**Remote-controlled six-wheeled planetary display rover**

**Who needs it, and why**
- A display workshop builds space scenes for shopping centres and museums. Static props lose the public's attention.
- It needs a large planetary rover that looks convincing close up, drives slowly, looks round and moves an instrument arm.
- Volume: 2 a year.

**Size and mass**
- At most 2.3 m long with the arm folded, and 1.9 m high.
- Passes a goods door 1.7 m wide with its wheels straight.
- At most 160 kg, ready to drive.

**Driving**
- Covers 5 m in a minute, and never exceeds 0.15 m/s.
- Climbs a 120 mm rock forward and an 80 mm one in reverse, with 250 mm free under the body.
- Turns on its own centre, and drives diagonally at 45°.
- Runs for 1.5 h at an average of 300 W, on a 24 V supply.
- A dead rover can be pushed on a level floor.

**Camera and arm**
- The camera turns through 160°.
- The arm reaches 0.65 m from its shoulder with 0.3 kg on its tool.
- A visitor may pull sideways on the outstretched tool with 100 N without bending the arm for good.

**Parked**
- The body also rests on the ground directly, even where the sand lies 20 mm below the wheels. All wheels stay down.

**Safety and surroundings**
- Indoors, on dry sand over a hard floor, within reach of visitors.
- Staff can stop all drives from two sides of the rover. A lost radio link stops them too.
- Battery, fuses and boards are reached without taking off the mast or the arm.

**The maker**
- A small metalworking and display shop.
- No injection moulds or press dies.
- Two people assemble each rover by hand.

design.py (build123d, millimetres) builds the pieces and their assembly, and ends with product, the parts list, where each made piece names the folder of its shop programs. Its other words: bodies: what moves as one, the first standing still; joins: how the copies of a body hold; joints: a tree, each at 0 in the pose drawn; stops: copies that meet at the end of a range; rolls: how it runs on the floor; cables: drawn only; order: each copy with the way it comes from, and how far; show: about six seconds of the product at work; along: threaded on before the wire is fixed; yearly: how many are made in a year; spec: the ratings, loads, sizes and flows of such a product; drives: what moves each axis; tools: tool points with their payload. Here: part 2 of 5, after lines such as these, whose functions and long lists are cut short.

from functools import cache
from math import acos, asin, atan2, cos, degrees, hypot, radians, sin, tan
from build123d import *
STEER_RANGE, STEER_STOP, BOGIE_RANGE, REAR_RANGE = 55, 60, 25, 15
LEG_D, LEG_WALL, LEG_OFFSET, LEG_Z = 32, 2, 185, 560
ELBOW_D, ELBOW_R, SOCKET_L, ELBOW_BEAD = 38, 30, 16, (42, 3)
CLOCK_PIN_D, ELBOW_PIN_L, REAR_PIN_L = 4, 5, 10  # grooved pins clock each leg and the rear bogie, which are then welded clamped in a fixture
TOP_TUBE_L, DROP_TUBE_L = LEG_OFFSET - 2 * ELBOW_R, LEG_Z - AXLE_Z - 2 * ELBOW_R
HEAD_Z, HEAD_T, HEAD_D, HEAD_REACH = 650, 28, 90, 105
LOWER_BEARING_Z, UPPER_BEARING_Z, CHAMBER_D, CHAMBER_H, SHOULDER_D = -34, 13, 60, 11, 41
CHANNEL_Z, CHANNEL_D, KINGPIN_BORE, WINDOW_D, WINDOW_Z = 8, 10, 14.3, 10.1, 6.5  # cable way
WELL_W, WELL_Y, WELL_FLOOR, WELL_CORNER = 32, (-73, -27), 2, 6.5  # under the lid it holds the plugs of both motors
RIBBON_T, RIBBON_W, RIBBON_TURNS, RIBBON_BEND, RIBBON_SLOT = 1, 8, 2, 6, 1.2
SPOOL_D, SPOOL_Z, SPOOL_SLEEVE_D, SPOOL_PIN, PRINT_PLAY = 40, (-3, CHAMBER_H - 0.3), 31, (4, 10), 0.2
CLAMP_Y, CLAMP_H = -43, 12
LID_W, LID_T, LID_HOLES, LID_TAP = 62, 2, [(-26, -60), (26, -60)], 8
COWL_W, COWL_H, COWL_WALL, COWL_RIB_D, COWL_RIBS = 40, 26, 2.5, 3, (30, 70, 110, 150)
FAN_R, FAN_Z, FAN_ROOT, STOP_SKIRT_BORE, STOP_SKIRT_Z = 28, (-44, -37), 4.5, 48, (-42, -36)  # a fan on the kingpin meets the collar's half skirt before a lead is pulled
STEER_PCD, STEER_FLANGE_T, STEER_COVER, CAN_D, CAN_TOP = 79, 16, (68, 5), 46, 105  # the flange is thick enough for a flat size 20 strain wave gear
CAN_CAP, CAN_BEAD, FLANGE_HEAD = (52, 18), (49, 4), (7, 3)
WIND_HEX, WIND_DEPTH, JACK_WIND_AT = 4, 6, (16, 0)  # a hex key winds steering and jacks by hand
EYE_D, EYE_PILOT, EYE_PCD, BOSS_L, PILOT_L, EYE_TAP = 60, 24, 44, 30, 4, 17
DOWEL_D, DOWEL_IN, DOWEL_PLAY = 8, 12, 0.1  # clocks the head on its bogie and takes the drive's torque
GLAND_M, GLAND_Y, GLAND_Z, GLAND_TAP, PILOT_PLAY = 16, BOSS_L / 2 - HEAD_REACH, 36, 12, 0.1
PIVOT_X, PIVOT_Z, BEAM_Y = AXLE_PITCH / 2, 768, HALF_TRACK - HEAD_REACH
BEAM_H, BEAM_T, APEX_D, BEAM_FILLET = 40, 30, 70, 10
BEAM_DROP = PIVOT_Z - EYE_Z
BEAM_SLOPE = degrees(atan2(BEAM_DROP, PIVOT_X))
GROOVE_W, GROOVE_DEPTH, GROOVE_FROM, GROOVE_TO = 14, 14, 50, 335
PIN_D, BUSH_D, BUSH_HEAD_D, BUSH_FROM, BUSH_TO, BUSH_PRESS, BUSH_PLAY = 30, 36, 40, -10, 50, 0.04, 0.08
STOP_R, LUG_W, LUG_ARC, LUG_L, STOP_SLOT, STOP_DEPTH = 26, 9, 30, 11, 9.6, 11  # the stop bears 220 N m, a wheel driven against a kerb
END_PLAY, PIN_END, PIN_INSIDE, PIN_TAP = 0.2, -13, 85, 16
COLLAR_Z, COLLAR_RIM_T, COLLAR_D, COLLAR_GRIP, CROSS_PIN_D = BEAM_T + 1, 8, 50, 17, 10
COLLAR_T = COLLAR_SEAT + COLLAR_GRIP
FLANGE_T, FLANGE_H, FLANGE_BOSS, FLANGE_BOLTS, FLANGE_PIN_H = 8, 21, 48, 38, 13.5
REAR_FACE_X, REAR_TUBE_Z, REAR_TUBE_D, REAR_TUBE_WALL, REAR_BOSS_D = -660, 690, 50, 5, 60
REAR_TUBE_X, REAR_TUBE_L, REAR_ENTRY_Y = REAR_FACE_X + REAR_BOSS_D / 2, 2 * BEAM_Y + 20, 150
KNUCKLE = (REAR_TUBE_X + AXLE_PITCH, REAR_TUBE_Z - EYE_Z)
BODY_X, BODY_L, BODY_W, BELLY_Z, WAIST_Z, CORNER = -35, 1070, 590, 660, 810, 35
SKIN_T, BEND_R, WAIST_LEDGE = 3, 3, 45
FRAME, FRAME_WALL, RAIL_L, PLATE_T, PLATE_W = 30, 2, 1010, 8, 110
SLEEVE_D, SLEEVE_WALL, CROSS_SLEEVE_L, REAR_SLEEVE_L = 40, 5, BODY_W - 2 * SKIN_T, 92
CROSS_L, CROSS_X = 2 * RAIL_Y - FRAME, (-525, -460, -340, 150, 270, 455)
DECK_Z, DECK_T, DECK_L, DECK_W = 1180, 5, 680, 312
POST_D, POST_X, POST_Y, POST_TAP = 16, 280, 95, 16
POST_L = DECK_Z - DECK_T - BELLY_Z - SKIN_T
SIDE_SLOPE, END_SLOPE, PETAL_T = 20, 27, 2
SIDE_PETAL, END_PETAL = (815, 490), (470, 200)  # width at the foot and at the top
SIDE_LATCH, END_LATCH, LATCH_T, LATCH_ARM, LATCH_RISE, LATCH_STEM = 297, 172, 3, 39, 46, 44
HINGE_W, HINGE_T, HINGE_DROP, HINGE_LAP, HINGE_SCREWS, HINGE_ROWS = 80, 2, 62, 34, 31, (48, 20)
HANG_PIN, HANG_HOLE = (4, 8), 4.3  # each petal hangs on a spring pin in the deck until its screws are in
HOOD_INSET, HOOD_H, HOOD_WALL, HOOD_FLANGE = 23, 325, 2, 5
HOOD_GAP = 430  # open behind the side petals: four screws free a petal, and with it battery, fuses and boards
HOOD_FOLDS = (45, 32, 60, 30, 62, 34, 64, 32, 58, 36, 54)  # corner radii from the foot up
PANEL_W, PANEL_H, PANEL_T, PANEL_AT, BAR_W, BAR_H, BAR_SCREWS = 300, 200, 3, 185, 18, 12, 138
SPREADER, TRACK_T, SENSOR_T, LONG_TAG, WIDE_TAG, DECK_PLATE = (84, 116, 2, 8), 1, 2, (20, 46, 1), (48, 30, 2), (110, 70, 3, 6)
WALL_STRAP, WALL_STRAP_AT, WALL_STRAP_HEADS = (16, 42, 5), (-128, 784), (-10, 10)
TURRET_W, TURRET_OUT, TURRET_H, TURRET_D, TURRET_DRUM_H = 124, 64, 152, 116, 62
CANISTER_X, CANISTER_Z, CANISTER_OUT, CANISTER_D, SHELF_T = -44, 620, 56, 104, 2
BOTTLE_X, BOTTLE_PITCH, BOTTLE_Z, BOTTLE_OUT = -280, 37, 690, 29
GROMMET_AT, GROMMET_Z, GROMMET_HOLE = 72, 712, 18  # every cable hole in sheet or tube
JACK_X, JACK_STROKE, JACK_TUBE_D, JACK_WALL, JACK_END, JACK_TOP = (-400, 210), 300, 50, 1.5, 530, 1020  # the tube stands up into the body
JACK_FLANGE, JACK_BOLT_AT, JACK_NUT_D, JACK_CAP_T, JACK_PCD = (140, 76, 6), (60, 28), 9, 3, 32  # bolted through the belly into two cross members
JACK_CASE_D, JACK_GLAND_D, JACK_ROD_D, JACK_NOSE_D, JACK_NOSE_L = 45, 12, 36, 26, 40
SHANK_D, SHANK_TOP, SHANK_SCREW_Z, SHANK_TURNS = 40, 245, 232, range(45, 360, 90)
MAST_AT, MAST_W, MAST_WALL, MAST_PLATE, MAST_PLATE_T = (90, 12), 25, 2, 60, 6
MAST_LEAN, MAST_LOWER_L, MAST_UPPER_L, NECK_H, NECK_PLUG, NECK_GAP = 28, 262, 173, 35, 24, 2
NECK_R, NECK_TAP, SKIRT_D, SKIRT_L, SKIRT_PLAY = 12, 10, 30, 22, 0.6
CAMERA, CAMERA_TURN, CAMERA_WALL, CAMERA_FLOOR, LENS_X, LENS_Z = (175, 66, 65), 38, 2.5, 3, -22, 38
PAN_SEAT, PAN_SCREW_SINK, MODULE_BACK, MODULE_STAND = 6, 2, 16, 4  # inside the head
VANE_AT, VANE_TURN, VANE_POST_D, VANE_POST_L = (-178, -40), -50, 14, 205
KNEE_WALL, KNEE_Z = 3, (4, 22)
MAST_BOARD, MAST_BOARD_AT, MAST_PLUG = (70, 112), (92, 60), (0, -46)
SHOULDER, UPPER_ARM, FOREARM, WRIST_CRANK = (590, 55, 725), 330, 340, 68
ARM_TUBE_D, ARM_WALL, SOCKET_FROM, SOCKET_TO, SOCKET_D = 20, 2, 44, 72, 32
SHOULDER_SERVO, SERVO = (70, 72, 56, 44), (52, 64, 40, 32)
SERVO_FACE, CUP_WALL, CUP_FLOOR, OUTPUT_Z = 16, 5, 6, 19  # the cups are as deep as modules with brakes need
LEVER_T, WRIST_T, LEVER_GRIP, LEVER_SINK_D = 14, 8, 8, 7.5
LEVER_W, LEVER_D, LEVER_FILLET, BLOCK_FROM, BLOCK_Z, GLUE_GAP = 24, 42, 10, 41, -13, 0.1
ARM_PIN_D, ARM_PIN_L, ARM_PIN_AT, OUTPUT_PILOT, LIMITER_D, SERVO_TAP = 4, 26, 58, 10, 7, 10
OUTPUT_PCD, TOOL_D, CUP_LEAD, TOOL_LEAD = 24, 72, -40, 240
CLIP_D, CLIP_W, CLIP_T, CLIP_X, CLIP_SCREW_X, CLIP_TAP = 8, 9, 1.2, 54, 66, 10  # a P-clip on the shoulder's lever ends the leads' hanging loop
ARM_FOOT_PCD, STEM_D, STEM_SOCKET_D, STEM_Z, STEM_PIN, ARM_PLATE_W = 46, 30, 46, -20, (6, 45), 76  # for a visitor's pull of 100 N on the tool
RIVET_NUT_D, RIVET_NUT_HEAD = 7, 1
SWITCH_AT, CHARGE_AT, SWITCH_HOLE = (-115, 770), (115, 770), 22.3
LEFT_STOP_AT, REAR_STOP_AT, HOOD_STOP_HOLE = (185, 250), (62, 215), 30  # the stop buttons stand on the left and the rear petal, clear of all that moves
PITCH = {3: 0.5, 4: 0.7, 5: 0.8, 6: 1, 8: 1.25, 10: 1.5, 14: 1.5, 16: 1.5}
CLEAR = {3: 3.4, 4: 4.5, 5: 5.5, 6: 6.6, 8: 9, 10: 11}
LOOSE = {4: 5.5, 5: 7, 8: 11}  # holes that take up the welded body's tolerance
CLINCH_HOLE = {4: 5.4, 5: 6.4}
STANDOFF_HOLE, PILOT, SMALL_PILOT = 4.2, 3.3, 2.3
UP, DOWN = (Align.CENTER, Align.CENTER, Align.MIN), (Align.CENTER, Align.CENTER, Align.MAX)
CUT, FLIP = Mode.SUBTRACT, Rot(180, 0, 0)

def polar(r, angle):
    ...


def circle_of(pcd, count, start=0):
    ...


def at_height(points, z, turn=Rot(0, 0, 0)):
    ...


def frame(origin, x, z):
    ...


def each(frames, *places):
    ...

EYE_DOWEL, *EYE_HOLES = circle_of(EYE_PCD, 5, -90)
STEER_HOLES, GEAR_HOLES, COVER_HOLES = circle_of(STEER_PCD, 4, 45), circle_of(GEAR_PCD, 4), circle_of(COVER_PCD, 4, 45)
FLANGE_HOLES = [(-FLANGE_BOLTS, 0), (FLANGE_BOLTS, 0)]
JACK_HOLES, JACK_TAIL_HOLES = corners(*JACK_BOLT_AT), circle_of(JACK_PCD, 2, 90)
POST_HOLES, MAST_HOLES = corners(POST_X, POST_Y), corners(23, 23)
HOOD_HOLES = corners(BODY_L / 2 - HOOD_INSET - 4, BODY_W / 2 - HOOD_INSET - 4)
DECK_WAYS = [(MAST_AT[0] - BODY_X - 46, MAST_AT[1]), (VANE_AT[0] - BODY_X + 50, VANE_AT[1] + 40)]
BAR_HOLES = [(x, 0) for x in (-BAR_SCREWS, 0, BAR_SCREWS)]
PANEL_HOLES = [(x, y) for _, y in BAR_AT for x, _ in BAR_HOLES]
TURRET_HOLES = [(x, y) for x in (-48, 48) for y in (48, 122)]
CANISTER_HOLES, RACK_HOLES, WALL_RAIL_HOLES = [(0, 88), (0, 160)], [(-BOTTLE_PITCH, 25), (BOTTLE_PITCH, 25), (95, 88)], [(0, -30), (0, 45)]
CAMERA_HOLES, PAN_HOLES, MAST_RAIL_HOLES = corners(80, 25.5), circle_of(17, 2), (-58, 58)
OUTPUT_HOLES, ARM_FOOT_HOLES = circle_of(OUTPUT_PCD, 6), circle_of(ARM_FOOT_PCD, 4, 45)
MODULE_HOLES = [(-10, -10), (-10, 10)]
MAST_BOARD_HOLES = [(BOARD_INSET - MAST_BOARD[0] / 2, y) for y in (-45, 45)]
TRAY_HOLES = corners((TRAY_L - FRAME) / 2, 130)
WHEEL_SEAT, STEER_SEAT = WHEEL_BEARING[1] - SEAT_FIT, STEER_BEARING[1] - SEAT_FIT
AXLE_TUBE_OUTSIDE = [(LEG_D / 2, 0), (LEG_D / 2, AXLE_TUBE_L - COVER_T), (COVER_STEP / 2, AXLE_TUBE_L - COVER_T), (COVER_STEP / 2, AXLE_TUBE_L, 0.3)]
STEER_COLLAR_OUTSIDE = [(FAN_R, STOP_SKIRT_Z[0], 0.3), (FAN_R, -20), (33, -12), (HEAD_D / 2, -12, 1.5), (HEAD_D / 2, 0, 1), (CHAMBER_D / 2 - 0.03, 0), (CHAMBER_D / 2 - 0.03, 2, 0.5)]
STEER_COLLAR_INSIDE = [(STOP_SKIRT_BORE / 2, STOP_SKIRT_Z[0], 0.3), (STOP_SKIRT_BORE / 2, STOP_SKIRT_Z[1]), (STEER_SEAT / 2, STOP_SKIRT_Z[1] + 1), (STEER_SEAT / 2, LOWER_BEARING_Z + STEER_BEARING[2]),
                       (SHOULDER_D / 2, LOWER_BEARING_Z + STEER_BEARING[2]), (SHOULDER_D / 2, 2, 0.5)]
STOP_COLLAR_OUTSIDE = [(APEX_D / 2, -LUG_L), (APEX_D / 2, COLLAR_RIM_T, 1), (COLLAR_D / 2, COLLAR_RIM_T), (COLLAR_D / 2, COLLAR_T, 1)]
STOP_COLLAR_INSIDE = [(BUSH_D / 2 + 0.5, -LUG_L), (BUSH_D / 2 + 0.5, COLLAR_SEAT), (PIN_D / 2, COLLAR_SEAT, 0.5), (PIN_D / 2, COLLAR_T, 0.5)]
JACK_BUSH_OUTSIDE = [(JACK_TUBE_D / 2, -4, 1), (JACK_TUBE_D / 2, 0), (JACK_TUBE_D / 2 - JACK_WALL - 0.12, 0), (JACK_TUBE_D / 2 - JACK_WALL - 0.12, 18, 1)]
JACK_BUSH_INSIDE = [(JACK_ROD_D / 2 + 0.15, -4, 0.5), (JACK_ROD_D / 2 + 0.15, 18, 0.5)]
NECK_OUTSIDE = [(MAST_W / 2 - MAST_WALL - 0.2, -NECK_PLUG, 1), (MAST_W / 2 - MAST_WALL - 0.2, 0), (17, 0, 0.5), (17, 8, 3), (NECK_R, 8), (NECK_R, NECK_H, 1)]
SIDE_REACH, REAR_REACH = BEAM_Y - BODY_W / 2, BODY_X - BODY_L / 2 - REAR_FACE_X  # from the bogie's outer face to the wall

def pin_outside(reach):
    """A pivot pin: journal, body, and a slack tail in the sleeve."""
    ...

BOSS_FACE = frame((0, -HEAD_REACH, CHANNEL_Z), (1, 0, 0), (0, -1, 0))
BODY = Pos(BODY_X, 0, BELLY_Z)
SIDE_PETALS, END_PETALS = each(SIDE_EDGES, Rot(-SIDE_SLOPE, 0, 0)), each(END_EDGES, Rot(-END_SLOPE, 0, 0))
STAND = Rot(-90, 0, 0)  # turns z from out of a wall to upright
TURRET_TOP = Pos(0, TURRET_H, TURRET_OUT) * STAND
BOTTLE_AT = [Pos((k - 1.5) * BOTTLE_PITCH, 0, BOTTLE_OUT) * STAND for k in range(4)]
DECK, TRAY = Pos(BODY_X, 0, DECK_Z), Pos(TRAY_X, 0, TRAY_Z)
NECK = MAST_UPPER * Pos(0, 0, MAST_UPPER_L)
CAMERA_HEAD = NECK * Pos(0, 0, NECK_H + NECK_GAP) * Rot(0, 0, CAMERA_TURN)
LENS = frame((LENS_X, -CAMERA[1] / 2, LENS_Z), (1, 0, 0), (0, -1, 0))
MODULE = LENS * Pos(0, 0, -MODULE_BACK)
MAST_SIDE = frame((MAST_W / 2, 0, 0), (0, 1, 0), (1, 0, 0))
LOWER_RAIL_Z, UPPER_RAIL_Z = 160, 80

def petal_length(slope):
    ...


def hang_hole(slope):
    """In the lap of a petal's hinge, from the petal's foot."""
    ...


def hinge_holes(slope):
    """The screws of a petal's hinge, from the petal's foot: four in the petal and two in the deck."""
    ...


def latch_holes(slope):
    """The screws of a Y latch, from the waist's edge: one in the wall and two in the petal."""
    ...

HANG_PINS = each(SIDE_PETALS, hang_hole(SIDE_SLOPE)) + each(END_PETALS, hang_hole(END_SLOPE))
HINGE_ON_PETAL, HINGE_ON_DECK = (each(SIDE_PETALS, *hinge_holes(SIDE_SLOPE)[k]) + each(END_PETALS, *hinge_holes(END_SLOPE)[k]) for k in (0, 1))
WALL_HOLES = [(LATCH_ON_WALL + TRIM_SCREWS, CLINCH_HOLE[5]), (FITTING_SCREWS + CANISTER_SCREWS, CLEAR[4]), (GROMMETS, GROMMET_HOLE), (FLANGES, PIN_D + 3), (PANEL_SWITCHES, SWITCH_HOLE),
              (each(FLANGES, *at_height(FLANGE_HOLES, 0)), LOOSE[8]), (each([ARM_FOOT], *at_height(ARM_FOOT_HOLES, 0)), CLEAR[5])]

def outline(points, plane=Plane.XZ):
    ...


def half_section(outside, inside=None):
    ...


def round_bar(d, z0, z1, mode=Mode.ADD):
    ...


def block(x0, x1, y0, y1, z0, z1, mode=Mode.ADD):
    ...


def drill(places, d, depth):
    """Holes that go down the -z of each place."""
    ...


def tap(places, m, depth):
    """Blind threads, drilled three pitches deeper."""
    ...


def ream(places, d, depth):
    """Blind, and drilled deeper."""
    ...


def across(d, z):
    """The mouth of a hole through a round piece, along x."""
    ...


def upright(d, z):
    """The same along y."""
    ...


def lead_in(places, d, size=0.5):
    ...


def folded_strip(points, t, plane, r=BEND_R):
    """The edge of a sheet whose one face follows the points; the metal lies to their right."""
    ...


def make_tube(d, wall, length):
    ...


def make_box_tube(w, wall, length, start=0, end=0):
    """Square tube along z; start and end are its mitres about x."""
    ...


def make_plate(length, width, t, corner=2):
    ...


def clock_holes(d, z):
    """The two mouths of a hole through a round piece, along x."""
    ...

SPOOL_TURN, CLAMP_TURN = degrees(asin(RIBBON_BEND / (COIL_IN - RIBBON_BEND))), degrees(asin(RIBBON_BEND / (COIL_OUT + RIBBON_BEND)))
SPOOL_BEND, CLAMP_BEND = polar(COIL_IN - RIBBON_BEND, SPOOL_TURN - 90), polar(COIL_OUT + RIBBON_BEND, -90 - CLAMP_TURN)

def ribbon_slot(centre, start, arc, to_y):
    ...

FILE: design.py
def make_lead_clamp():
    """Closes the chamber toward the well, and straddles the ribbon so that no pull reaches the leg plug."""
    with BuildPart() as clamp:
        with BuildSketch():
            with Locations((0, sum(WELL_Y) / 2)):
                RectangleRounded(WELL_W - PRINT_PLAY, WELL_Y[1] - WELL_Y[0] - PRINT_PLAY, WELL_CORNER)
            split(bisect_by=Plane.XZ.offset(-CLAMP_Y), keep=Keep.BOTTOM)
            Circle(CHAMBER_D / 2, mode=CUT)
        extrude(amount=CLAMP_H)
        extrude(ribbon_slot(CLAMP_BEND, 0, 90 - CLAMP_TURN, CLAMP_Y - 1), RIBBON_W + 1, dir=(0, 0, 1), mode=CUT)
    return clamp.part


def make_steering_collar():
    with BuildPart() as collar:
        revolve(half_section(STEER_COLLAR_OUTSIDE, STEER_COLLAR_INSIDE), Axis.Z)
        block(-HEAD_D, HEAD_D, -HEAD_D, 0, *STOP_SKIRT_Z, CUT)
        drill(at_height(STEER_HOLES, 0), 5, 12)
    return collar.part


def head_outline():
    """A round head that tapers to the boss."""
    neck = BOSS_L - HEAD_REACH
    tangent = degrees(atan2(neck, EYE_D / 2) + acos(HEAD_D / 2 / hypot(neck, EYE_D / 2)))
    with BuildSketch() as shape:
        with BuildLine():
            Polyline(polar(HEAD_D / 2, 180 - tangent), (-EYE_D / 2, neck), (EYE_D / 2, neck), polar(HEAD_D / 2, tangent))
            CenterArc((0, 0), HEAD_D / 2, tangent, 180 - 2 * tangent)
        make_face()
    return shape.sketch


def boss_outline():
    with BuildSketch(BOSS_FACE) as shape:
        Circle(EYE_D / 2)
        with Locations((0, GLAND_Z - CHANNEL_Z)):
            Rectangle(EYE_D, EYE_D, align=(Align.CENTER, Align.MIN), mode=CUT)
    return shape.sketch


def well_outline():
    with BuildSketch(Plane.XY.offset(HEAD_T)) as shape:
        with Locations((0, sum(WELL_Y) / 2)):
            RectangleRounded(WELL_W, WELL_Y[1] - WELL_Y[0], WELL_CORNER)
    return shape.sketch


def make_steering_head():
    with BuildPart() as head:
        extrude(head_outline(), HEAD_T, dir=(0, 0, 1))
        extrude(boss_outline(), -BOSS_L)
        with Locations(BOSS_FACE):
            round_bar(EYE_PILOT - PILOT_PLAY, 0, PILOT_L)
        chamfer(head.faces().sort_by(Axis.Y)[0].edges(), 0.5)
        # Bearing seat and cable chamber
        round_bar(SHOULDER_D, 0, HEAD_T, CUT)
        round_bar(CHAMBER_D, 0, CHAMBER_H, CUT)
        round_bar(STEER_SEAT, UPPER_BEARING_Z, HEAD_T, CUT)
        lead_in([Pos(0, 0, HEAD_T)], STEER_SEAT)
        lead_in([FLIP], CHAMBER_D)
        drill([BOSS_FACE * Pos(0, 0, PILOT_L)], CHANNEL_D, HEAD_REACH + PILOT_L + WELL_Y[0])
        extrude(well_outline(), HEAD_T - WELL_FLOOR, dir=(0, 0, -1), mode=CUT)
        tap(at_height(LID_HOLES, HEAD_T), 3, LID_TAP)
        drill(at_height(STEER_HOLES, HEAD_T), CLEAR[5], HEAD_T)
        tap(each([BOSS_FACE], *at_height(EYE_HOLES, 0)), 6, EYE_TAP)
        ream([BOSS_FACE * Pos(*EYE_DOWEL)], DOWEL_D, DOWEL_IN)
        drill([Pos(0, GLAND_Y, GLAND_Z)], GLAND_M, GLAND_TAP)  # M16 x 1.5 for the panel socket
        drill([Pos(0, GLAND_Y, GLAND_Z)], GLAND_M - PITCH[GLAND_M], GLAND_Z - CHANNEL_Z)
        with Locations((0, GLAND_Y, CHANNEL_Z)):
            Cone(0, (GLAND_M - PITCH[GLAND_M]) / 2, 0.3 * (GLAND_M - PITCH[GLAND_M]), align=DOWN, mode=CUT)
    return head.part


def make_head_lid():
    """A ribbed cowl over the well, from the boss to the motor."""
    back, axis_z = BOSS_L - HEAD_REACH + 0.3, COWL_H - COWL_W / 2
    with BuildPart() as lid:
        with BuildSketch():
            with Locations((0, LID_HOLES[0][1])):
                SlotOverall(LID_W, 12)
        extrude(amount=LID_T)
        for inset, front, mode in ((0, 0, Mode.ADD), (COWL_WALL, -HEAD_D / 2 - COWL_WALL, CUT)):
            with BuildSketch(Plane.XZ.offset(-back - inset)):
                SlotCenterToCenter(2 * axis_z, COWL_W - 2 * inset, rotation=90)
                with Locations(*[(x, axis_z + z) for x, z in (polar(COWL_W / 2 - 0.5, angle) for angle in COWL_RIBS)]):
                    if mode == Mode.ADD:
                        Circle(COWL_RIB_D / 2)
                split(bisect_by=Plane.XZ, keep=Keep.BOTTOM)
            extrude(amount=back + inset - front, mode=mode)
        for d, height in ((HEAD_D, STEER_FLANGE_T), (STEER_COVER[0], STEER_FLANGE_T + STEER_COVER[1]), (CAN_CAP[0], 2 * COWL_H)):
            round_bar(d + 0.6, 0, height + 0.3, CUT)
        drill(at_height(LID_HOLES, LID_T), CLEAR[3], LID_T)
    return lid.part


def leg_pins(length):
    return [at for z in (SOCKET_L / 2, length - SOCKET_L / 2) for at in clock_holes(LEG_D, z)]


def make_top_tube(length=TOP_TUBE_L):
    with BuildPart() as tube:
        add(make_tube(LEG_D, LEG_WALL, length))
        drill(leg_pins(length), CLOCK_PIN_D, LEG_D / 2)
    return tube.part


def make_drop_tube():
    return make_top_tube(DROP_TUBE_L)


def make_axle_tube():
    """The drive's cover stops on its step."""
    with BuildPart() as tube:
        revolve(half_section(AXLE_TUBE_OUTSIDE), Axis.Z)
        Hole(LEG_D / 2 - LEG_WALL)
        drill(clock_holes(LEG_D, SOCKET_L / 2), CLOCK_PIN_D, LEG_D / 2)
    return tube.part


# ---- Bogies
BEAM_EYES = [(side * PIVOT_X, -BEAM_DROP) for side in (-1, 1)]
BEAM_TOPS = [Rot(0, 0, -side * BEAM_SLOPE) * Pos(side * (GROOVE_FROM + GROOVE_TO) / 2, BEAM_H / 2, BEAM_T / 2) * Rot(-90, 0, 0) for side in (-1, 1)]


def stop_arc(span, width, z):
    with BuildSketch(Plane.XY.offset(z)) as shape:
        with BuildLine():
            arc = CenterArc((0, 0), STOP_R, -90 - span / 2, span, mode=Mode.PRIVATE)
        SlotArc(arc, width)
    return shape.sketch


def stop_slot(swing):
    """The collar's lug meets its ends at the bogie's full swing."""
    return stop_arc(LUG_ARC + 2 * swing - degrees((STOP_SLOT - LUG_W) / STOP_R), STOP_SLOT, BEAM_T)


def pivot_seat(swing):
    round_bar(BUSH_D, 0, BEAM_T, CUT)
    lead_in([Pos(0, 0, BEAM_T), FLIP], BUSH_D)
    extrude(stop_slot(swing), STOP_DEPTH, dir=(0, 0, -1), mode=CUT)


def head_seat():
    round_bar(EYE_PILOT, 0, BEAM_T, CUT)
    lead_in([Pos(0, 0, BEAM_T), FLIP], EYE_PILOT)
    drill(at_height(EYE_HOLES, BEAM_T), CLEAR[6], BEAM_T)
    drill([Pos(*EYE_DOWEL, BEAM_T)], DOWEL_D + DOWEL_PLAY, BEAM_T)


def make_bogie_beam():
    with BuildPart() as beam:
        with BuildSketch() as shape:
            Circle(APEX_D / 2)
            with Locations(*BEAM_EYES):
                Circle(EYE_D / 2)
            for x, y in BEAM_EYES:
                with Locations((x / 2, y / 2)):
                    Rectangle(hypot(x, y), BEAM_H, rotation=degrees(atan2(y, x)))
            fillet([v for v in shape.vertices() if abs(v.X) < PIVOT_X], BEAM_FILLET)
        extrude(amount=BEAM_T)
        pivot_seat(BOGIE_RANGE)
        with Locations(*BEAM_EYES):
            head_seat()
        with BuildSketch(*BEAM_TOPS):
            SlotOverall(GROOVE_TO - GROOVE_FROM, GROOVE_W)
        extrude(amount=-GROOVE_DEPTH, mode=CUT)
    return beam.part


REAR_DROP = PIVOT_Z - REAR_TUBE_Z
BLOCK_PIN, KNUCKLE_PIN = Pos(0, -REAR_DROP, REAR_BOSS_D), Pos(*KNUCKLE) * across(EYE_D, BEAM_T / 2)


def make_rear_block():
    """The rear bogie's hub, with a boss round the cross tube."""
    with BuildPart() as hub:
        with BuildSketch(Plane.YZ) as shape:
            with Locations((-REAR_DROP, 0)):
                Rectangle(REAR_DROP + APEX_D / 2, BEAM_T, align=Align.MIN)
            with Locations((-REAR_DROP, REAR_BOSS_D / 2)):
                Circle(REAR_BOSS_D / 2)
            fillet([v for v in shape.vertices() if -REAR_DROP < v.X < 0 and abs(v.Y - BEAM_T) < 0.1], BEAM_FILLET)
            with Locations((-REAR_DROP, REAR_BOSS_D / 2)):
                Circle(REAR_TUBE_D / 2 + 0.15, mode=CUT)
        extrude(amount=APEX_D / 2, both=True)
        pivot_seat(REAR_RANGE)
        drill([BLOCK_PIN], CLOCK_PIN_D, REAR_BOSS_D / 2)
    return hub.part


def make_rear_knuckle():
    with BuildPart() as knuckle:
        with BuildSketch():
            SlotCenterPoint((KNUCKLE[0] / 2, KNUCKLE[1] / 2), KNUCKLE, EYE_D)
            with Locations(KNUCKLE):
                Circle(REAR_TUBE_D / 2 + 0.15, mode=CUT)
        extrude(amount=BEAM_T)
        head_seat()
        drill([KNUCKLE_PIN], CLOCK_PIN_D, EYE_D / 2)
    return knuckle.part


REAR_ENTRIES = [frame((0, REAR_TUBE_D / 2, REAR_TUBE_L / 2 + y), (1, 0, 0), (0, 1, 0)) for y in (-REAR_ENTRY_Y, REAR_ENTRY_Y)]
REAR_TUBE_PINS = [Rot(0, 0, 180) * across(REAR_TUBE_D, REAR_TUBE_L / 2 + side * (BEAM_Y - BEAM_T / 2)) for side in (-1, 0, 1)]


def make_rear_tube():
    with BuildPart() as tube:
        add(make_tube(REAR_TUBE_D, REAR_TUBE_WALL, REAR_TUBE_L))
        drill(REAR_ENTRIES, GROMMET_HOLE, REAR_TUBE_D / 2)  # cable entries
        drill(REAR_TUBE_PINS, CLOCK_PIN_D, REAR_TUBE_D / 2)
    return tube.part


COLLAR_PIN, FLANGE_PIN = upright(COLLAR_D, COLLAR_T - COLLAR_GRIP / 2), upright(FLANGE_BOSS, FLANGE_PIN_H)


def cross_holes(reach):
    return [upright(PIN_D, z) for z in (COLLAR_Z + COLLAR_PIN.position.Z, reach - FLANGE_PIN_H)]


def make_pivot_pin(reach=SIDE_REACH):
    with BuildPart() as pin:
        revolve(half_section(pin_outside(reach)), Axis.Z)
        tap([Pos(0, 0, PIN_END) * FLIP], 8, PIN_TAP)
        drill(cross_holes(reach), CROSS_PIN_D, PIN_D)
    return pin.part


def make_rear_pin():
    return make_pivot_pin(REAR_REACH)


def make_stop_collar():
    with BuildPart() as collar:
        revolve(half_section(STOP_COLLAR_OUTSIDE, STOP_COLLAR_INSIDE), Axis.Z)
        split(bisect_by=Plane.XY, keep=Keep.TOP)
        extrude(stop_arc(LUG_ARC, LUG_W, 0), LUG_L, dir=(0, 0, -1))
        drill([COLLAR_PIN], CROSS_PIN_D, COLLAR_D)
    return collar.part


def make_pivot_flange():
    with BuildPart() as flange:
        with BuildSketch() as shape:
            Polygon((-FLANGE_BOLTS - 28, 0), (0, -32), (FLANGE_BOLTS + 28, 0), (0, 32), align=None)
            fillet(shape.vertices().filter_by_position(Axis.Y, -1, 1), 12)
            fillet(shape.vertices().filter_by_position(Axis.X, -1, 1), 28)
        extrude(amount=FLANGE_T)
        round_bar(FLANGE_BOSS, FLANGE_T, FLANGE_H)
        Hole(PIN_D / 2)
        lead_in([Pos(0, 0, FLANGE_H)], PIN_D)
        drill(at_height(FLANGE_HOLES, FLANGE_T), CLEAR[8], FLANGE_T)
        drill([FLANGE_PIN], CROSS_PIN_D, FLANGE_BOSS)
    return flange.part


# ---- Body: the origin is the middle of the belly's underside
WAIST_H = WAIST_Z - BELLY_Z


def waist_outline(inset):
    x, y, c = BODY_L / 2 - inset, BODY_W / 2 - inset, CORNER - inset * (1 - tan(radians(22.5)))
    return [(x - c, -y), (x, c - y), (x, y - c), (x - c, y), (c - x, y), (-x, y - c), (-x, c - y), (c - x, -y)]


def make_band(end):
    """Half of the waist's wall: the front one for end 1, the rear one for -1."""
    inner, turn = waist_outline(SKIN_T), Rot(0, 0, 90 - 90 * end)
    points = [(0, inner[0][1]), *inner[:4], (0, inner[3][1])]
    with BuildPart() as band:
        extrude(folded_strip(points, SKIN_T, Plane(turn)), WAIST_H - SKIN_T, dir=(0, 0, 1))
        for places, d in WALL_HOLES:
            drill([BODY.inverse() * at for at in places], d, SKIN_T)
    return band.part


def make_front_band():
    return make_band(1)


def make_rear_band():
    return make_band(-1)


BELLY_NUTS = each([Pos(x - BODY_X, 0) for x in JACK_X], *at_height(JACK_HOLES, 0, FLIP))


def make_belly():
    with BuildPart() as belly:
        with BuildSketch() as shape:
            Polygon(*waist_outline(SKIN_T + 0.1), align=None)
            fillet(shape.vertices(), BEND_R)
            with Locations(*POST_HOLES):
                Circle(CLEAR[6] / 2, mode=CUT)
            with Locations(*[(x - BODY_X, 0) for x in JACK_X]):
                Circle(JACK_TUBE_D / 2 + 4, mode=CUT)
        extrude(amount=SKIN_T)
        drill(BELLY_NUTS, JACK_NUT_D, SKIN_T)
    return belly.part


def make_waist_ring():
    with BuildPart() as ring:
        with BuildSketch() as shape:
            Polygon(*waist_outline(1), align=None)
            fillet(shape.vertices(), BEND_R + SKIN_T)
            RectangleRounded(BODY_L - 2 * WAIST_LEDGE, BODY_W - 2 * WAIST_LEDGE, 40, mode=CUT)
            with Locations(*HOOD_HOLES):
                Circle(CLINCH_HOLE[4] / 2, mode=CUT)
        extrude(amount=SKIN_T)
    return ring.part


def make_frame_rail():
    return make_box_tube(FRAME, FRAME_WALL, RAIL_L)


def make_cross_member():
    return make_box_tube(FRAME, FRAME_WALL, CROSS_L)


TRAY_NUTS = [frame((0, FRAME / 2, CROSS_L / 2 + y), (1, 0, 0), (0, 1, 0)) for _, y in TRAY_HOLES[1:3]]
MEMBER_NUTS = [frame((0, -FRAME / 2, CROSS_L / 2 + y), (1, 0, 0), (0, -1, 0)) for _, y in JACK_HOLES[1:3]]


def make_jack_member():
    with BuildPart() as member:
        add(make_cross_member())
        drill(MEMBER_NUTS, JACK_NUT_D, FRAME_WALL)
    return member.part


def make_tray_member():
    with BuildPart() as member:
        add(make_jack_member())
        drill(TRAY_NUTS, RIVET_NUT_D, FRAME_WALL)
    return member.part


def make_arm_plate():
    """Backs the front wall behind the arm's foot, from belly to waist ring."""
    with BuildPart() as plate:
        with BuildSketch():
            with Locations((0, BELLY_Z + SKIN_T - SHOULDER[2])):
                Rectangle(ARM_PLATE_W, WAIST_H - 2 * SKIN_T, align=(Align.CENTER, Align.MIN))
            with Locations(*ARM_FOOT_HOLES):
                Circle(CLEAR[6] / 2, mode=CUT)
        extrude(amount=PLATE_T)
    return plate.part


def make_bearing_plate():
    with BuildPart() as plate:
        with BuildSketch():
            with Locations((0, BELLY_Z + SKIN_T - PIVOT_Z)):
                Rectangle(PLATE_W, WAIST_H - 2 * SKIN_T, align=(Align.CENTER, Align.MIN))
            Circle(SLEEVE_D / 2 + 0.15, mode=CUT)
            with Locations(*FLANGE_HOLES):
                Circle(CLEAR[8] / 2, mode=CUT)
        extrude(amount=PLATE_T)
    return plate.part


def make_deck_post():
    with BuildPart() as post:
        round_bar(POST_D, 0, POST_L)
        tap([Pos(0, 0, POST_L), FLIP], 6, POST_TAP)
    return post.part


DECK_PINS = [DECK.inverse() * at for at in HANG_PINS]


def make_deck():
    """z = 0 is its top."""
    with BuildPart() as deck:
        with BuildSketch(Plane.XY.offset(-DECK_T)) as shape:
            Rectangle(DECK_L, DECK_W)
            chamfer(shape.vertices(), 30)
            with Locations(*[(side * x, y) for side in (-1, 1) for x in range(60, 301, 30) for y in (12 - DECK_W / 2, DECK_W / 2 - 12)]):
                Circle(4, mode=CUT)
            for points, d in ((POST_HOLES, CLEAR[6]), (DECK_WAYS, GROMMET_HOLE), ([(VANE_AT[0] - BODY_X, VANE_AT[1])], CLEAR[6]),
                              ([(MAST_AT[0] - BODY_X + x, MAST_AT[1] + y) for x, y in MAST_HOLES], CLINCH_HOLE[5])):
                with Locations(*points):
                    Circle(d / 2, mode=CUT)
        extrude(amount=DECK_T)
        drill([DECK.inverse() * at for at in HINGE_ON_DECK], CLINCH_HOLE[4], DECK_T)
        drill(DECK_PINS, HANG_PIN[0], DECK_T)
    return deck.part


@cache
def blanket(wall):
    """The folded blanket as a solid, wall outside the forming tool."""
    sections = []
    for k, radius in enumerate(HOOD_FOLDS):
        z = k * (HOOD_H - HOOD_WALL + wall) / (len(HOOD_FOLDS) - 1)
        size = [whole - 2 * (HOOD_INSET + z * tan(radians(slope)) + (HOOD_WALL - wall) / cos(radians(slope))) for whole, slope in ((BODY_L, END_SLOPE), (BODY_W, SIDE_SLOPE))]
        with BuildSketch(Plane.XY.offset(z)) as section:
            RectangleRounded(*size, radius + wall)
        sections.append(section.sketch)
    with BuildPart() as body:
        loft(sections, ruled=True)
        fillet(body.edges().group_by(Axis.Z)[-1], 14 + wall)
    return body.part


HOOD_PLAN = (BODY_L - 2 * (HOOD_INSET - HOOD_FLANGE), BODY_W - 2 * (HOOD_INSET - HOOD_FLANGE))

HOOD_STOP = (BODY * Pos(0, 0, WAIST_H)).inverse() * END_PETALS[0] * Pos(*REAR_STOP_AT, -HOOD_INSET * cos(radians(END_SLOPE)))
HOOD_DRILLING = [(at_height(HOOD_HOLES[1:3], HOOD_WALL), CLEAR[4]), (at_height(POST_HOLES[1:3], HOOD_H), POST_D + 1), ([HOOD_STOP], HOOD_STOP_HOLE)]


def make_blanket_hood():
    """One end of the blanket: two screws hold its foot, and two deck posts its top."""
    with BuildPart() as hood:
        with BuildSketch():
            Rectangle(*HOOD_PLAN)
        extrude(amount=HOOD_WALL)
        add(blanket(HOOD_WALL))
        fillet(hood.faces().filter_by(Plane.XY).sort_by(Axis.Z)[1].inner_wires()[0].edges(), 3)
        add(blanket(0), mode=CUT)
        split(bisect_by=Plane.YZ.offset(HOOD_GAP / 2), keep=Keep.TOP)
        for places, d in HOOD_DRILLING:
            drill(places, d, HOOD_WALL)
    return hood.part


def make_petal(widths, slope, latch, panel, button):
    """y runs up the slope from the waist's edge; z = 0 is the outer face."""
    top = petal_length(slope) - 8
    with BuildPart() as petal:
        with BuildSketch(Plane.XY.offset(-PETAL_T)) as shape:
            Polygon((-widths[0] / 2, 4), (widths[0] / 2, 4), (widths[1] / 2, top), (-widths[1] / 2, top), align=None)
            fillet(shape.vertices(), 16)
        extrude(amount=PETAL_T)
        drill(hinge_holes(slope)[0] + panel, CLINCH_HOLE[4], PETAL_T)
        drill([Pos(x + arm, LATCH_RISE) for x in (-latch, latch) for arm in (-LATCH_ARM, LATCH_ARM)], CLINCH_HOLE[5], PETAL_T)
        if button:
            drill([Pos(*button)], SWITCH_HOLE, PETAL_T)
    return petal.part


def make_side_petal(button=None):
    return make_petal(SIDE_PETAL, SIDE_SLOPE, SIDE_LATCH, [Pos(x, PANEL_AT + y) for x, y in PANEL_HOLES], button)


def make_left_petal():
    return make_side_petal(LEFT_STOP_AT)


def make_end_petal(button=None):
    return make_petal(END_PETAL, END_SLOPE, END_LATCH, [], button)


def make_rear_petal():
    return make_end_petal(REAR_STOP_AT)


def make_hinge(slope):
    """Lies on the petal and laps the deck; the origin is the ridge between them."""
    with BuildPart() as hinge:
        extrude(folded_strip([polar(HINGE_LAP, slope - 90), (0, 0), (-HINGE_DROP, 0)], HINGE_T, Plane.YZ, HINGE_T), HINGE_W / 2, both=True)
        drill([Pos(0, -petal_length(slope)) * at * Pos(0, 0, HINGE_T) for pair in hinge_holes(slope) for at in pair], LOOSE[4], HINGE_T)
        drill([Pos(0, -petal_length(slope)) * hang_hole(slope) * Pos(0, 0, HINGE_T)], HANG_HOLE, HINGE_T)
        with BuildSketch():
            with Locations((0, -HINGE_DROP / 2 - 3)), GridLocations(15, 20, 3, 2):
                RectangleRounded(8, 16, 1)
        extrude(amount=HINGE_T, mode=CUT)
    return hinge.part


def make_latch(slope):
    """A Y with its stem on the wall and its arms on the petal; the origin is the waist's edge."""
    stem_w, neck = 32, 6
    with BuildPart() as latch:
        extrude(folded_strip([polar(neck, -slope), (0, 0), (-LATCH_STEM, 0)], LATCH_T, Plane.YZ), stem_w / 2, both=True)
        with Locations((0, -LATCH_STEM)):
            round_bar(stem_w, 0, LATCH_T)
        with BuildSketch(Rot(-slope, 0, 0)):
            Polygon((-stem_w / 2, neck), (stem_w / 2, neck), (LATCH_ARM + 7, LATCH_RISE - 7), (LATCH_ARM - 6, LATCH_RISE + 8), (0, 28), (6 - LATCH_ARM, LATCH_RISE + 8), (-LATCH_ARM - 7, LATCH_RISE - 7), align=None)
            with Locations((-LATCH_ARM, LATCH_RISE), (LATCH_ARM, LATCH_RISE)):
                Circle(11)
        extrude(amount=LATCH_T)
        drill([at * Pos(0, 0, LATCH_T) for group in latch_holes(slope) for at in group], LOOSE[5], LATCH_T)
        with BuildSketch():
            with Locations((0, -LATCH_STEM / 2 - 5)):
                SlotOverall(15, 6, rotation=90)
        extrude(amount=LATCH_T, mode=CUT)
    return latch.part


# ---- Instrument panel
def make_panel_board():
    with BuildPart() as board:
        with BuildSketch():
            RectangleRounded(PANEL_W, PANEL_H, 3)
            with Locations(*PANEL_HOLES):
                Circle(CLEAR[4] / 2, mode=CUT)
            with Locations((-85, 60)), GridLocations(14, 14, 8, 3):
                Circle(2, mode=CUT)
        extrude(amount=PANEL_T)
    return board.part


def make_panel_bar():
    with BuildPart() as bar:
        with BuildSketch(Plane.YZ) as section:
            Rectangle(BAR_W, BAR_H, align=(Align.CENTER, Align.MIN))
            fillet(section.vertices().group_by(Axis.Y)[-1], 4)
        extrude(amount=PANEL_W / 2 + 2, both=True)
        with Locations(*[(side * x, 0, BAR_H) for side in (-1, 1) for x in range(14, BAR_SCREWS - 10, 12)]):
            Box(3, BAR_W + 2, 3, mode=CUT)
        drill(at_height(BAR_HOLES, BAR_H), CLEAR[4], BAR_H)
    return bar.part


def make_panel_module():
    with BuildPart() as module:
        Box(48, 38, 3, align=UP)
        Box(34, 28, 9, align=UP)
        with GridLocations(41, 9, 2, 4):
            Box(5, 4, 5, align=UP)
    return module.part


def make_panel_chip():
    with BuildPart() as chip:
        Box(52, 62, 8, align=UP)
        chamfer(chip.edges().filter_by(Axis.Z), 5)
        block(-17, 17, -17, 17, 5, 8, CUT)
        round_bar(22, 5, 13)
        round_bar(12, 8, 13, CUT)
        # A plug on its upper edge, and two flex strips
        block(-11, 11, 30, 58, 0, 6)
        block(-6, 6, 57, 73, 0, 1.5)
        block(25, 64, 4, 16, 0, 1.5)
    return chip.part


def make_panel_terminal():
    with BuildPart() as terminal:
        Box(38, 50, 10, align=UP)
        with Locations((0, 0, 10)), GridLocations(18, 15, 2, 3):
            Box(11, 9, 5, align=DOWN, mode=CUT)
    return terminal.part


def make_panel_tracks():
    """Three nested tracks on a common bus."""
    with BuildPart() as tracks:
        with BuildSketch():
            Rectangle(10, 52, align=(Align.MAX, Align.MIN))
            for k in range(3):
                with Locations((0, 6 + 12 * k)):
                    Rectangle(72 - 12 * k, 4, align=Align.MIN)
                with Locations((68 - 12 * k, 6 + 12 * k)):
                    Rectangle(4, 76 - 16 * k, align=Align.MIN)
        extrude(amount=TRACK_T)
    return tracks.part


def make_corner_tracks():
    """Three nested loops under a common bus."""
    with BuildPart() as tracks:
        with BuildSketch():
            for k in range(3):
                Rectangle(52 - 16 * k, 40 - 8 * k, align=(Align.CENTER, Align.MAX))
                Rectangle(46 - 16 * k, 37 - 8 * k, align=(Align.CENTER, Align.MAX), mode=CUT)
            Rectangle(52, 5, align=(Align.CENTER, Align.MAX))
        extrude(amount=TRACK_T)
    return tracks.part


# ---- Waist fittings: x along the wall, y up, z out of it
def make_turret_bracket():
    wall, top, reach, cage = 3, TURRET_H - 4, 2 * TURRET_OUT - 8, 2 * TURRET_OUT
    slope = frame((0, 66, (14 + reach) / 2), (1, 0, 0), (0, 14 - reach, 132))
    with BuildPart() as bracket:
        extrude(outline([(0, 0), (0, 14), (132, reach), (top, reach), (top, 0)], Plane.YZ), TURRET_W / 2, both=True)
        extrude(outline([(wall, 0), (wall, 11), (top - 15, reach - 5), (top - wall, reach - 5), (top - wall, 0)], Plane.YZ), TURRET_W / 2 - wall, both=True, mode=CUT)
        with Locations(slope):
            Box(TURRET_W - 28, 130, 1.5, align=DOWN, mode=CUT)
            block(-36, 36, -22, -16, -2, 3)
            with Locations((-30, -19), (30, -19)):
                round_bar(9, -2, 5)
        for side in (-1, 1):
            for y in (56, 84, 112):
                block(side * TURRET_W / 2 - 1.5, side * TURRET_W / 2 + 1.5, y, y + 3, 0, 10 + y * 0.8)
            for z in (26, 54, 82):
                block(side * TURRET_W / 2 - 1.5, side * TURRET_W / 2 + 1.5, z * 1.25 - 10, top, z, z + 3)
        for x, y in TURRET_HOLES:
            with Locations((x, y)):
                round_bar(11, 0, 20)
            block(min(x, x * 1.25), max(x, x * 1.25), y - 2, y + 2, 0, 20)
        drill(at_height(TURRET_HOLES, 0, FLIP), PILOT, 16)
        with Locations(TURRET_TOP):
            round_bar(cage, 20, 26)
            round_bar(TURRET_D + 2, 20, 26, CUT)
            round_bar(cage, -5, 0)
            with PolarLocations(cage / 2 - 2.5, 8, 22.5):
                round_bar(4, 0, 21)
            round_bar(12, -20, -4)
        drill([TURRET_TOP], PILOT, 16)
    return bracket.part


def make_turret_drum():
    with BuildPart() as drum:
        revolve(half_section([(48, 0), (48, 34), (TURRET_D / 2, 34, 3), (TURRET_D / 2, TURRET_DRUM_H)]), Axis.Z)
        fillet(drum.faces().sort_by(Axis.Z)[-1].edges(), 7)
        round_bar(90, SKIN_T, TURRET_DRUM_H, CUT)
        Hole(CLEAR[4] / 2)
    return drum.part


LID_NIPPLE = (34, 0, 44)


def make_turret_lid():
    with BuildPart() as lid:
        revolve(half_section([(44.85, -5), (44.85, 0), (50, 0), (50, 5, 2), (30, 5), (30, 9, 2)]), Axis.Z)
        round_bar(82, -5, 2, CUT)
        with PolarLocations(40, 6, 30):
            round_bar(6, 4, 7)
        with Locations(LID_NIPPLE[:2]):
            round_bar(22, 3, 26)
            round_bar(14, 26, LID_NIPPLE[2])
    return lid.part


CANISTER_AXIS = Pos(0, 0, CANISTER_OUT) * STAND
CANISTER_TOP, CANISTER_PORTS, PORT_X, PORT_DEPTH = 256, (70, 100, 130), -105, 20


def make_canister():
    r = CANISTER_D / 2
    outside = [(42, 0, 2), (42, 46), (r, 46), (r, 54), (r - 7, 54), (r - 7, 172), (r, 172), (r, 180, 2), (26, 196), (18, 198), (18, 220, 2), (10, 220), (10, CANISTER_TOP, 2)]
    room = [(10, 0), (10, 3), (39, 3), (39, 176), (22, 191)]
    with BuildPart() as canister:
        revolve(CANISTER_AXIS * half_section(outside), Axis(CANISTER_AXIS.position, (0, 1, 0)))
        with Locations(CANISTER_AXIS), PolarLocations(r - 4.5, 20, 9):
            block(-3.5, 3.5, -3, 3, 54, 172)
        with Locations(CANISTER_AXIS), PolarLocations(r - 5, 10):  # bolt heads on both flanges
            round_bar(6, 43, 47)
            round_bar(6, 179, 186)
        block(-12, 12, 54, 172, SHELF_T, CANISTER_OUT - 36)
        for y in CANISTER_PORTS:
            with Locations(frame((0, y, CANISTER_OUT - 14), (0, 1, 0), (-1, 0, 0))):
                round_bar(24, 30, -PORT_X - 16)
                round_bar(16, 30, -PORT_X)
                round_bar(6.6, -PORT_X - PORT_DEPTH, -PORT_X, CUT)
        revolve(CANISTER_AXIS * half_section(room), Axis(CANISTER_AXIS.position, (0, 1, 0)), mode=CUT)
        drill(at_height(CANISTER_HOLES, SHELF_T, FLIP), PILOT, 12.5)
    return canister.part


def make_canister_shelf():
    with BuildPart() as shelf:
        extrude(folded_strip([(180, SHELF_T), (0, SHELF_T), (0, CANISTER_OUT + 48)][::-1], SHELF_T, Plane.YZ, SHELF_T), 46, both=True)
        drill(at_height(CANISTER_HOLES, SHELF_T), CLEAR[4], SHELF_T)
    return shelf.part


def make_bottle_rack():
    with BuildPart() as rack:
        block(-70, 70, -14, 52, 0, 4)
        block(28, 130, 72, 104, 0, 16)
        block(40, 70, 50, 74, 0, 4)
        block(52, 122, 92, 99, 10, 16, CUT)
        with Locations(*BOTTLE_AT):
            round_bar(28, -14, 0)
            block(-6, 6, 0, BOTTLE_OUT, -14, 0)
            round_bar(22.3, -14, 0, CUT)
        with Locations(*RACK_HOLES[:2]):
            round_bar(10, 0, 16)
        drill(at_height(RACK_HOLES, 0, FLIP), PILOT, 11.5)
    return rack.part


def make_wall_rail():
    with BuildPart() as rail:
        Box(24, 126, 16, align=UP)
        with Locations((-8, 0, 16), (8, 0, 16)):
            Box(3, 100, 5, align=DOWN, mode=CUT)
        drill(at_height(WALL_RAIL_HOLES, 0, FLIP), PILOT, 12)
    return rail.part


def make_wall_strap():
    with BuildPart() as strap:
        add(make_plate(*WALL_STRAP))
        with Locations(*[(0, y, WALL_STRAP[2]) for y in WALL_STRAP_HEADS]):
            Cone(4, 2.5, 2, align=UP)
    return strap.part


def make_sensor_plate():
    with BuildPart() as plate:
        with BuildSketch():
            RectangleRounded(164, 128, 4)
            with GridLocations(148, 112, 2, 2):
                Circle(2.5, mode=CUT)
        extrude(amount=SENSOR_T)
    return plate.part


def make_sun_sensor():
    with BuildPart() as sensor:
        revolve(half_section([(18, 0), (18, 5, 1), (7, 5), (7, 10, 1)]), Axis.Z)
        drill(at_height(circle_of(26, 8), 5), 4, 3)
        drill([Pos(0, 0, 10)], 6, 4)
    return sensor.part


def make_petal_strip():
    with BuildPart() as strip:
        Box(34, 200, 4, align=UP)
        block(-24, 24, 60, 110, 0, 10)
        block(-17, 17, -100, -70, 0, 12)
        with Locations((0, -5)), GridLocations(1, 22, 1, 5):
            Box(22, 10, 7, align=UP)
    return strip.part


# ---- Jacks
def make_jack_flange():
    with BuildPart() as flange:
        with BuildSketch():
            RectangleRounded(*JACK_FLANGE[:2], 10)
            Circle(JACK_TUBE_D / 2 + 0.15, mode=CUT)
            with Locations(*JACK_HOLES):
                Circle(CLEAR[6] / 2, mode=CUT)
        extrude(amount=JACK_FLANGE[2])
    return flange.part


def make_jack_cap():
    """Closes the tube's top and carries the actuator."""
    with BuildPart() as cap:
        with BuildSketch():
            Circle(JACK_TUBE_D / 2)
            Circle(JACK_GLAND_D / 2 + 0.5, mode=CUT)
            with Locations(*JACK_TAIL_HOLES):
                Circle(CLEAR[4] / 2, mode=CUT)
            with Locations(JACK_WIND_AT):
                Circle(WIND_HEX - 0.5, mode=CUT)
        extrude(amount=JACK_CAP_T)
    return cap.part


BUSH_SCREWS = clock_holes(JACK_TUBE_D, 9)


def make_jack_tube():
    with BuildPart() as tube:
        add(make_tube(JACK_TUBE_D, JACK_WALL, JACK_TOP - JACK_END))
        drill(BUSH_SCREWS, CLEAR[4], JACK_TUBE_D / 2)
    return tube.part


def make_jack_bush():
    with BuildPart() as bush:
        revolve(half_section(JACK_BUSH_OUTSIDE, JACK_BUSH_INSIDE), Axis.Z)
        drill(BUSH_SCREWS, 4, JACK_TUBE_D / 2)
    return bush.part


SHANK_SCREWS = [Rot(0, 0, turn) * across(SHANK_D, SHANK_SCREW_Z) for turn in SHANK_TURNS]


def make_jack_foot():
    """A claw on a hollow shank, whose top bears on the rod's shoulder."""
    with BuildPart() as foot:
        revolve(half_section([(36, 0, 2), (36, 8), (SHANK_D / 2, 40), (SHANK_D / 2, SHANK_TOP, 1)]), Axis.Z)
        claw = outline([(18, 0), (48, 0), (48, 14), (34, 52), (18, 66)])
        for k in range(10):
            extrude(claw.rotate(Axis.Z, 36 * k), 3, both=True)
        round_bar(JACK_NOSE_D + 0.4, 8, SHANK_TOP, CUT)
        lead_in([Pos(0, 0, SHANK_TOP)], JACK_NOSE_D + 0.4)
        drill(SHANK_SCREWS, CLEAR[5], SHANK_D / 2)
    return foot.part


# ---- Masts
def make_mast_plate():
    with BuildPart() as plate:
        with BuildSketch():
            RectangleRounded(MAST_PLATE, MAST_PLATE, 4)
            Circle(4, mode=CUT)
            with Locations(*MAST_HOLES):
                Circle(CLEAR[5] / 2, mode=CUT)
        extrude(amount=MAST_PLATE_T)
    return plate.part


def make_mast_cheek():
    with BuildPart() as cheek:
        with BuildSketch() as shape:
            Polygon((-16, 0), (16, 0), (42, 52), (12, 52), align=None)
            fillet(shape.vertices().group_by(Axis.Y)[-1], 6)
            with Locations((19, 36)):
                Circle(4, mode=CUT)
        extrude(amount=SKIN_T)
    return cheek.part


def rail_holes(z):
    return [Pos(0, 0, z) * MAST_SIDE * Pos(0, y) for y in MAST_RAIL_HOLES]


NECK_SCREW = frame((0, MAST_W / 2, -NECK_PLUG / 2), (1, 0, 0), (0, 1, 0))
NECK_SET_SCREW = frame((0, NECK_R, NECK_H - 6), (1, 0, 0), (0, 1, 0))
PAN_SHAFT, PAN_BORE = 6, 12


def make_lower_mast():
    with BuildPart() as link:
        add(make_box_tube(MAST_W, MAST_WALL, MAST_LOWER_L, MAST_LEAN, MAST_LEAN / 2))
        drill(rail_holes(LOWER_RAIL_Z), SMALL_PILOT, MAST_WALL)
    return link.part


def make_upper_mast():
    with BuildPart() as link:
        add(make_box_tube(MAST_W, MAST_WALL, MAST_UPPER_L, -MAST_LEAN / 2))
        drill(rail_holes(UPPER_RAIL_Z), SMALL_PILOT, MAST_WALL)
        drill([Pos(0, 0, MAST_UPPER_L) * NECK_SCREW], CLEAR[4], MAST_WALL)
    return link.part


def make_mast_rail():
    with BuildPart() as rail:
        Box(18, 136, 6, align=UP)
        with Locations(*[(0, y) for y in (-42, -24, 24, 42)]):
            round_bar(11, 6, 14)
        drill([Pos(0, y, 6) for y in MAST_RAIL_HOLES], CLEAR[3], 6)
    return rail.part


def make_knee_collar():
    """Open toward the rail."""
    half = (MAST_W + PRINT_PLAY) / 2
    with BuildPart() as collar:
        with BuildSketch(Plane.XY.offset(KNEE_Z[0])):
            RectangleRounded(2 * (half + KNEE_WALL), 2 * (half + KNEE_WALL), KNEE_WALL)
            Rectangle(2 * half, 2 * half, mode=CUT)
            split(bisect_by=Plane.YZ.offset(half - 1), keep=Keep.BOTTOM)
        extrude(amount=KNEE_Z[1] - KNEE_Z[0])
    return collar.part


def make_neck():
    with BuildPart() as neck:
        revolve(half_section(NECK_OUTSIDE), Axis.Z)
        drill([Pos(0, 0, NECK_H)], PAN_SHAFT, PAN_BORE)
        drill([Pos(0, 0, NECK_H)], PAN_SHAFT - 0.2, PAN_BORE + 1)
        tap([NECK_SCREW * Pos(0, 0, NECK_OUTSIDE[0][0] - MAST_W / 2)], 4, NECK_TAP)
        drill([NECK_SET_SCREW], 4, NECK_R)
    return neck.part


CAMERA_WAY = (-30, 14)


def make_camera_floor():
    with BuildPart() as floor:
        with BuildSketch():
            RectangleRounded(*CAMERA[:2], 3)
            with GridLocations(CAMERA[0], 22, 2, 3):
                Circle(6)
        extrude(amount=CAMERA_FLOOR)
        with GridLocations(CAMERA[0] + 6, 22, 2, 3):  # a stud on each lug
            round_bar(5, 0, 16)
        # A thick middle, and a stand for the camera
        Box(CAMERA[0] - 28, CAMERA[1] - 2 * CAMERA_WALL - 1, PAN_SEAT, align=UP)
        with Locations(MODULE):
            block(-15, 15, CAMERA_FLOOR - LENS_Z, 15, -MODULE_STAND, 0)
        drill([MODULE], 10, MODULE_STAND)
        drill(each([MODULE], *at_height(MODULE_HOLES, 0)), CLEAR[3], MODULE_STAND)
        # The skirt runs round the neck and keeps knocks off the motor's shaft
        round_bar(SKIRT_D, -SKIRT_L, 0)
        round_bar(2 * NECK_R + SKIRT_PLAY, -SKIRT_L, 0, CUT)
        drill([CAMERA_HEAD.inverse() * NECK * NECK_SET_SCREW * Pos(0, 0, SKIRT_D / 2 - NECK_R)], 5, SKIRT_D / 2)
        drill([Pos(0, 0, PAN_SEAT), Pos(*CAMERA_WAY, PAN_SEAT)], 9, PAN_SEAT)
        drill(at_height(CAMERA_HOLES + PAN_HOLES, PAN_SEAT), CLEAR[3], PAN_SEAT)
        drill(at_height(PAN_HOLES, 0, FLIP), 6.4, PAN_SCREW_SINK)
    return floor.part


def make_camera_shell():
    length, width, height = CAMERA
    with BuildPart() as shell:
        with BuildSketch(Plane.XY.offset(CAMERA_FLOOR)):
            RectangleRounded(length, width, 3)
        extrude(amount=height)
        fillet(shell.faces().sort_by(Axis.Z)[-1].edges(), 2)
        with BuildSketch(Plane.XY.offset(CAMERA_FLOOR)):
            Rectangle(length - 2 * CAMERA_WALL, width - 2 * CAMERA_WALL)
            with Locations(*CAMERA_HOLES):
                Rectangle(10, 10, mode=CUT)
        extrude(amount=height - CAMERA_WALL, mode=CUT)
        drill(at_height(CAMERA_HOLES, CAMERA_FLOOR, FLIP), SMALL_PILOT, 10)
        with Locations(LENS), PolarLocations(28, 7, 165, 245):
            round_bar(4, -1, 1.5)
        drill([LENS], 16, CAMERA_WALL)
    return shell.part


def make_lens_ring():
    """With a saddle that hooks over the head's top."""
    top = CAMERA_FLOOR + CAMERA[2] - LENS_Z
    with BuildPart() as ring:
        round_bar(46, 0, 7)
        block(-17, 17, 10, top + 6, 0, 5)
        block(-24, 24, top + 0.2, top + 6, -40, 5)
        round_bar(32.4, 0, 3.2, CUT)
        round_bar(29, 0, 7, CUT)
    return ring.part


def make_vane_post():
    with BuildPart() as post:
        round_bar(VANE_POST_D, 0, VANE_POST_L)
        tap([FLIP], 6, POST_TAP)
    return post.part


def make_vane_bracket():
    """A socket on the post, two links and the bar that carries the board; y is up."""
    with BuildPart() as bracket:
        with BuildSketch(Plane.XY.offset(-5)):
            with Locations((47, 54)):
                RectangleRounded(20, 168, 3)
            SlotCenterPoint((20, 22), (40, 42), 14)
            SlotCenterPoint((24, -20), (42, -22), 6)
            with Locations(*[(MAST_BOARD_AT[0] + x - 2, MAST_BOARD_AT[1] + y) for x, y in MAST_BOARD_HOLES]):
                Rectangle(16, 12)
        extrude(amount=10)
        with Locations(STAND):
            round_bar(21, -26, 8)
            round_bar(VANE_POST_D + 0.3, -26, 0, CUT)
        drill([Pos(MAST_BOARD_AT[0] + x, MAST_BOARD_AT[1] + y, 5) for x, y in MAST_BOARD_HOLES], SMALL_PILOT, 10)
    return bracket.part


# ---- Arm: z is the joint's axis, x runs along the link
ALONG_X, BACK_X = Rot(0, 90, 0), Rot(0, -90, 0)
LEVER_TOP, PIN_INSET = OUTPUT_Z + LEVER_T, ARM_PIN_AT - SOCKET_FROM
LEVER_SEAT, CLIP_SCREW = OUTPUT_Z + LEVER_GRIP, Pos(CLIP_SCREW_X, 0, LEVER_TOP)
LEVER_SOCKET, WRIST_SOCKET, STEM_SOCKET = ALONG_X, Pos(0, WRIST_CRANK) * BACK_X, Pos(0, 0, STEM_Z) * BACK_X


def cup_back(servo):
    return SERVO_FACE - servo[1] - CUP_FLOOR


def servo_holes(servo):
    return circle_of(servo[2], 6)


def servo_lead(servo):
    """The module's socket, in its side near its back."""
    return Rot(0, 0, CUP_LEAD) * frame((0, -servo[0] / 2, SERVO_FACE - servo[1] + 12), (1, 0, 0), (0, -1, 0))


def servo_pocket(servo):
    floor = SERVO_FACE - servo[1]
    round_bar(servo[0] + 0.6, floor, OUTPUT_Z, CUT)
    lead_in([Pos(0, 0, SERVO_FACE)], servo[0] + 0.6)
    drill(at_height(servo_holes(servo), floor), LIMITER_D, CUP_FLOOR)
    drill([servo_lead(servo) * FLIP * Pos(0, 0, 1)], 12, servo[0] / 2)  # the lead's M8 plug passes


def pin_of(socket):
    """Where the spring pin crosses a socket, level with the tube's axis."""
    return Pos((socket * Pos(0, 0, ARM_PIN_AT)).position)


def tube_socket(socket, d, pin_hole=ARM_PIN_D):
    with Locations(socket):
        round_bar(d, SOCKET_FROM, SOCKET_TO, CUT)
        lead_in([Pos(0, 0, SOCKET_TO)], d)
    drill([pin_of(socket) * Pos(0, 0, LEVER_TOP)], pin_hole, 2 * LEVER_TOP)


def make_joint_cup(servo=SERVO, socket=BACK_X, socket_d=SOCKET_D, tube_d=ARM_TUBE_D, pin_hole=CLEAR[ARM_PIN_D]):
    d, back = servo[0] + 2 * CUP_WALL, cup_back(servo)
    with BuildPart() as cup:
        round_bar(d, back, SERVO_FACE)
        round_bar(18, back - 5, back)
        with PolarLocations(0, 6, 30):
            block(0, d / 2 - 1, -2, 2, back - 4, back)
        with Locations(socket):
            round_bar(socket_d, 0, SOCKET_TO)
        tube_socket(socket, tube_d + 0.3, pin_hole)  # the pin grips in the tube, and epoxy fills the play round it
        servo_pocket(servo)
    return cup.part


def make_shoulder_cup():
    return make_joint_cup(SHOULDER_SERVO, STEM_SOCKET, STEM_SOCKET_D, STEM_D, CLEAR[STEM_PIN[0]])


def socket_block(socket):
    with BuildSketch(Plane.XY.offset(BLOCK_Z)) as shape:
        with Locations(Pos((socket * Pos(0, 0, (BLOCK_FROM + SOCKET_TO) / 2)).position)):
            Rectangle(SOCKET_TO - BLOCK_FROM, LEVER_W)
    return shape.sketch
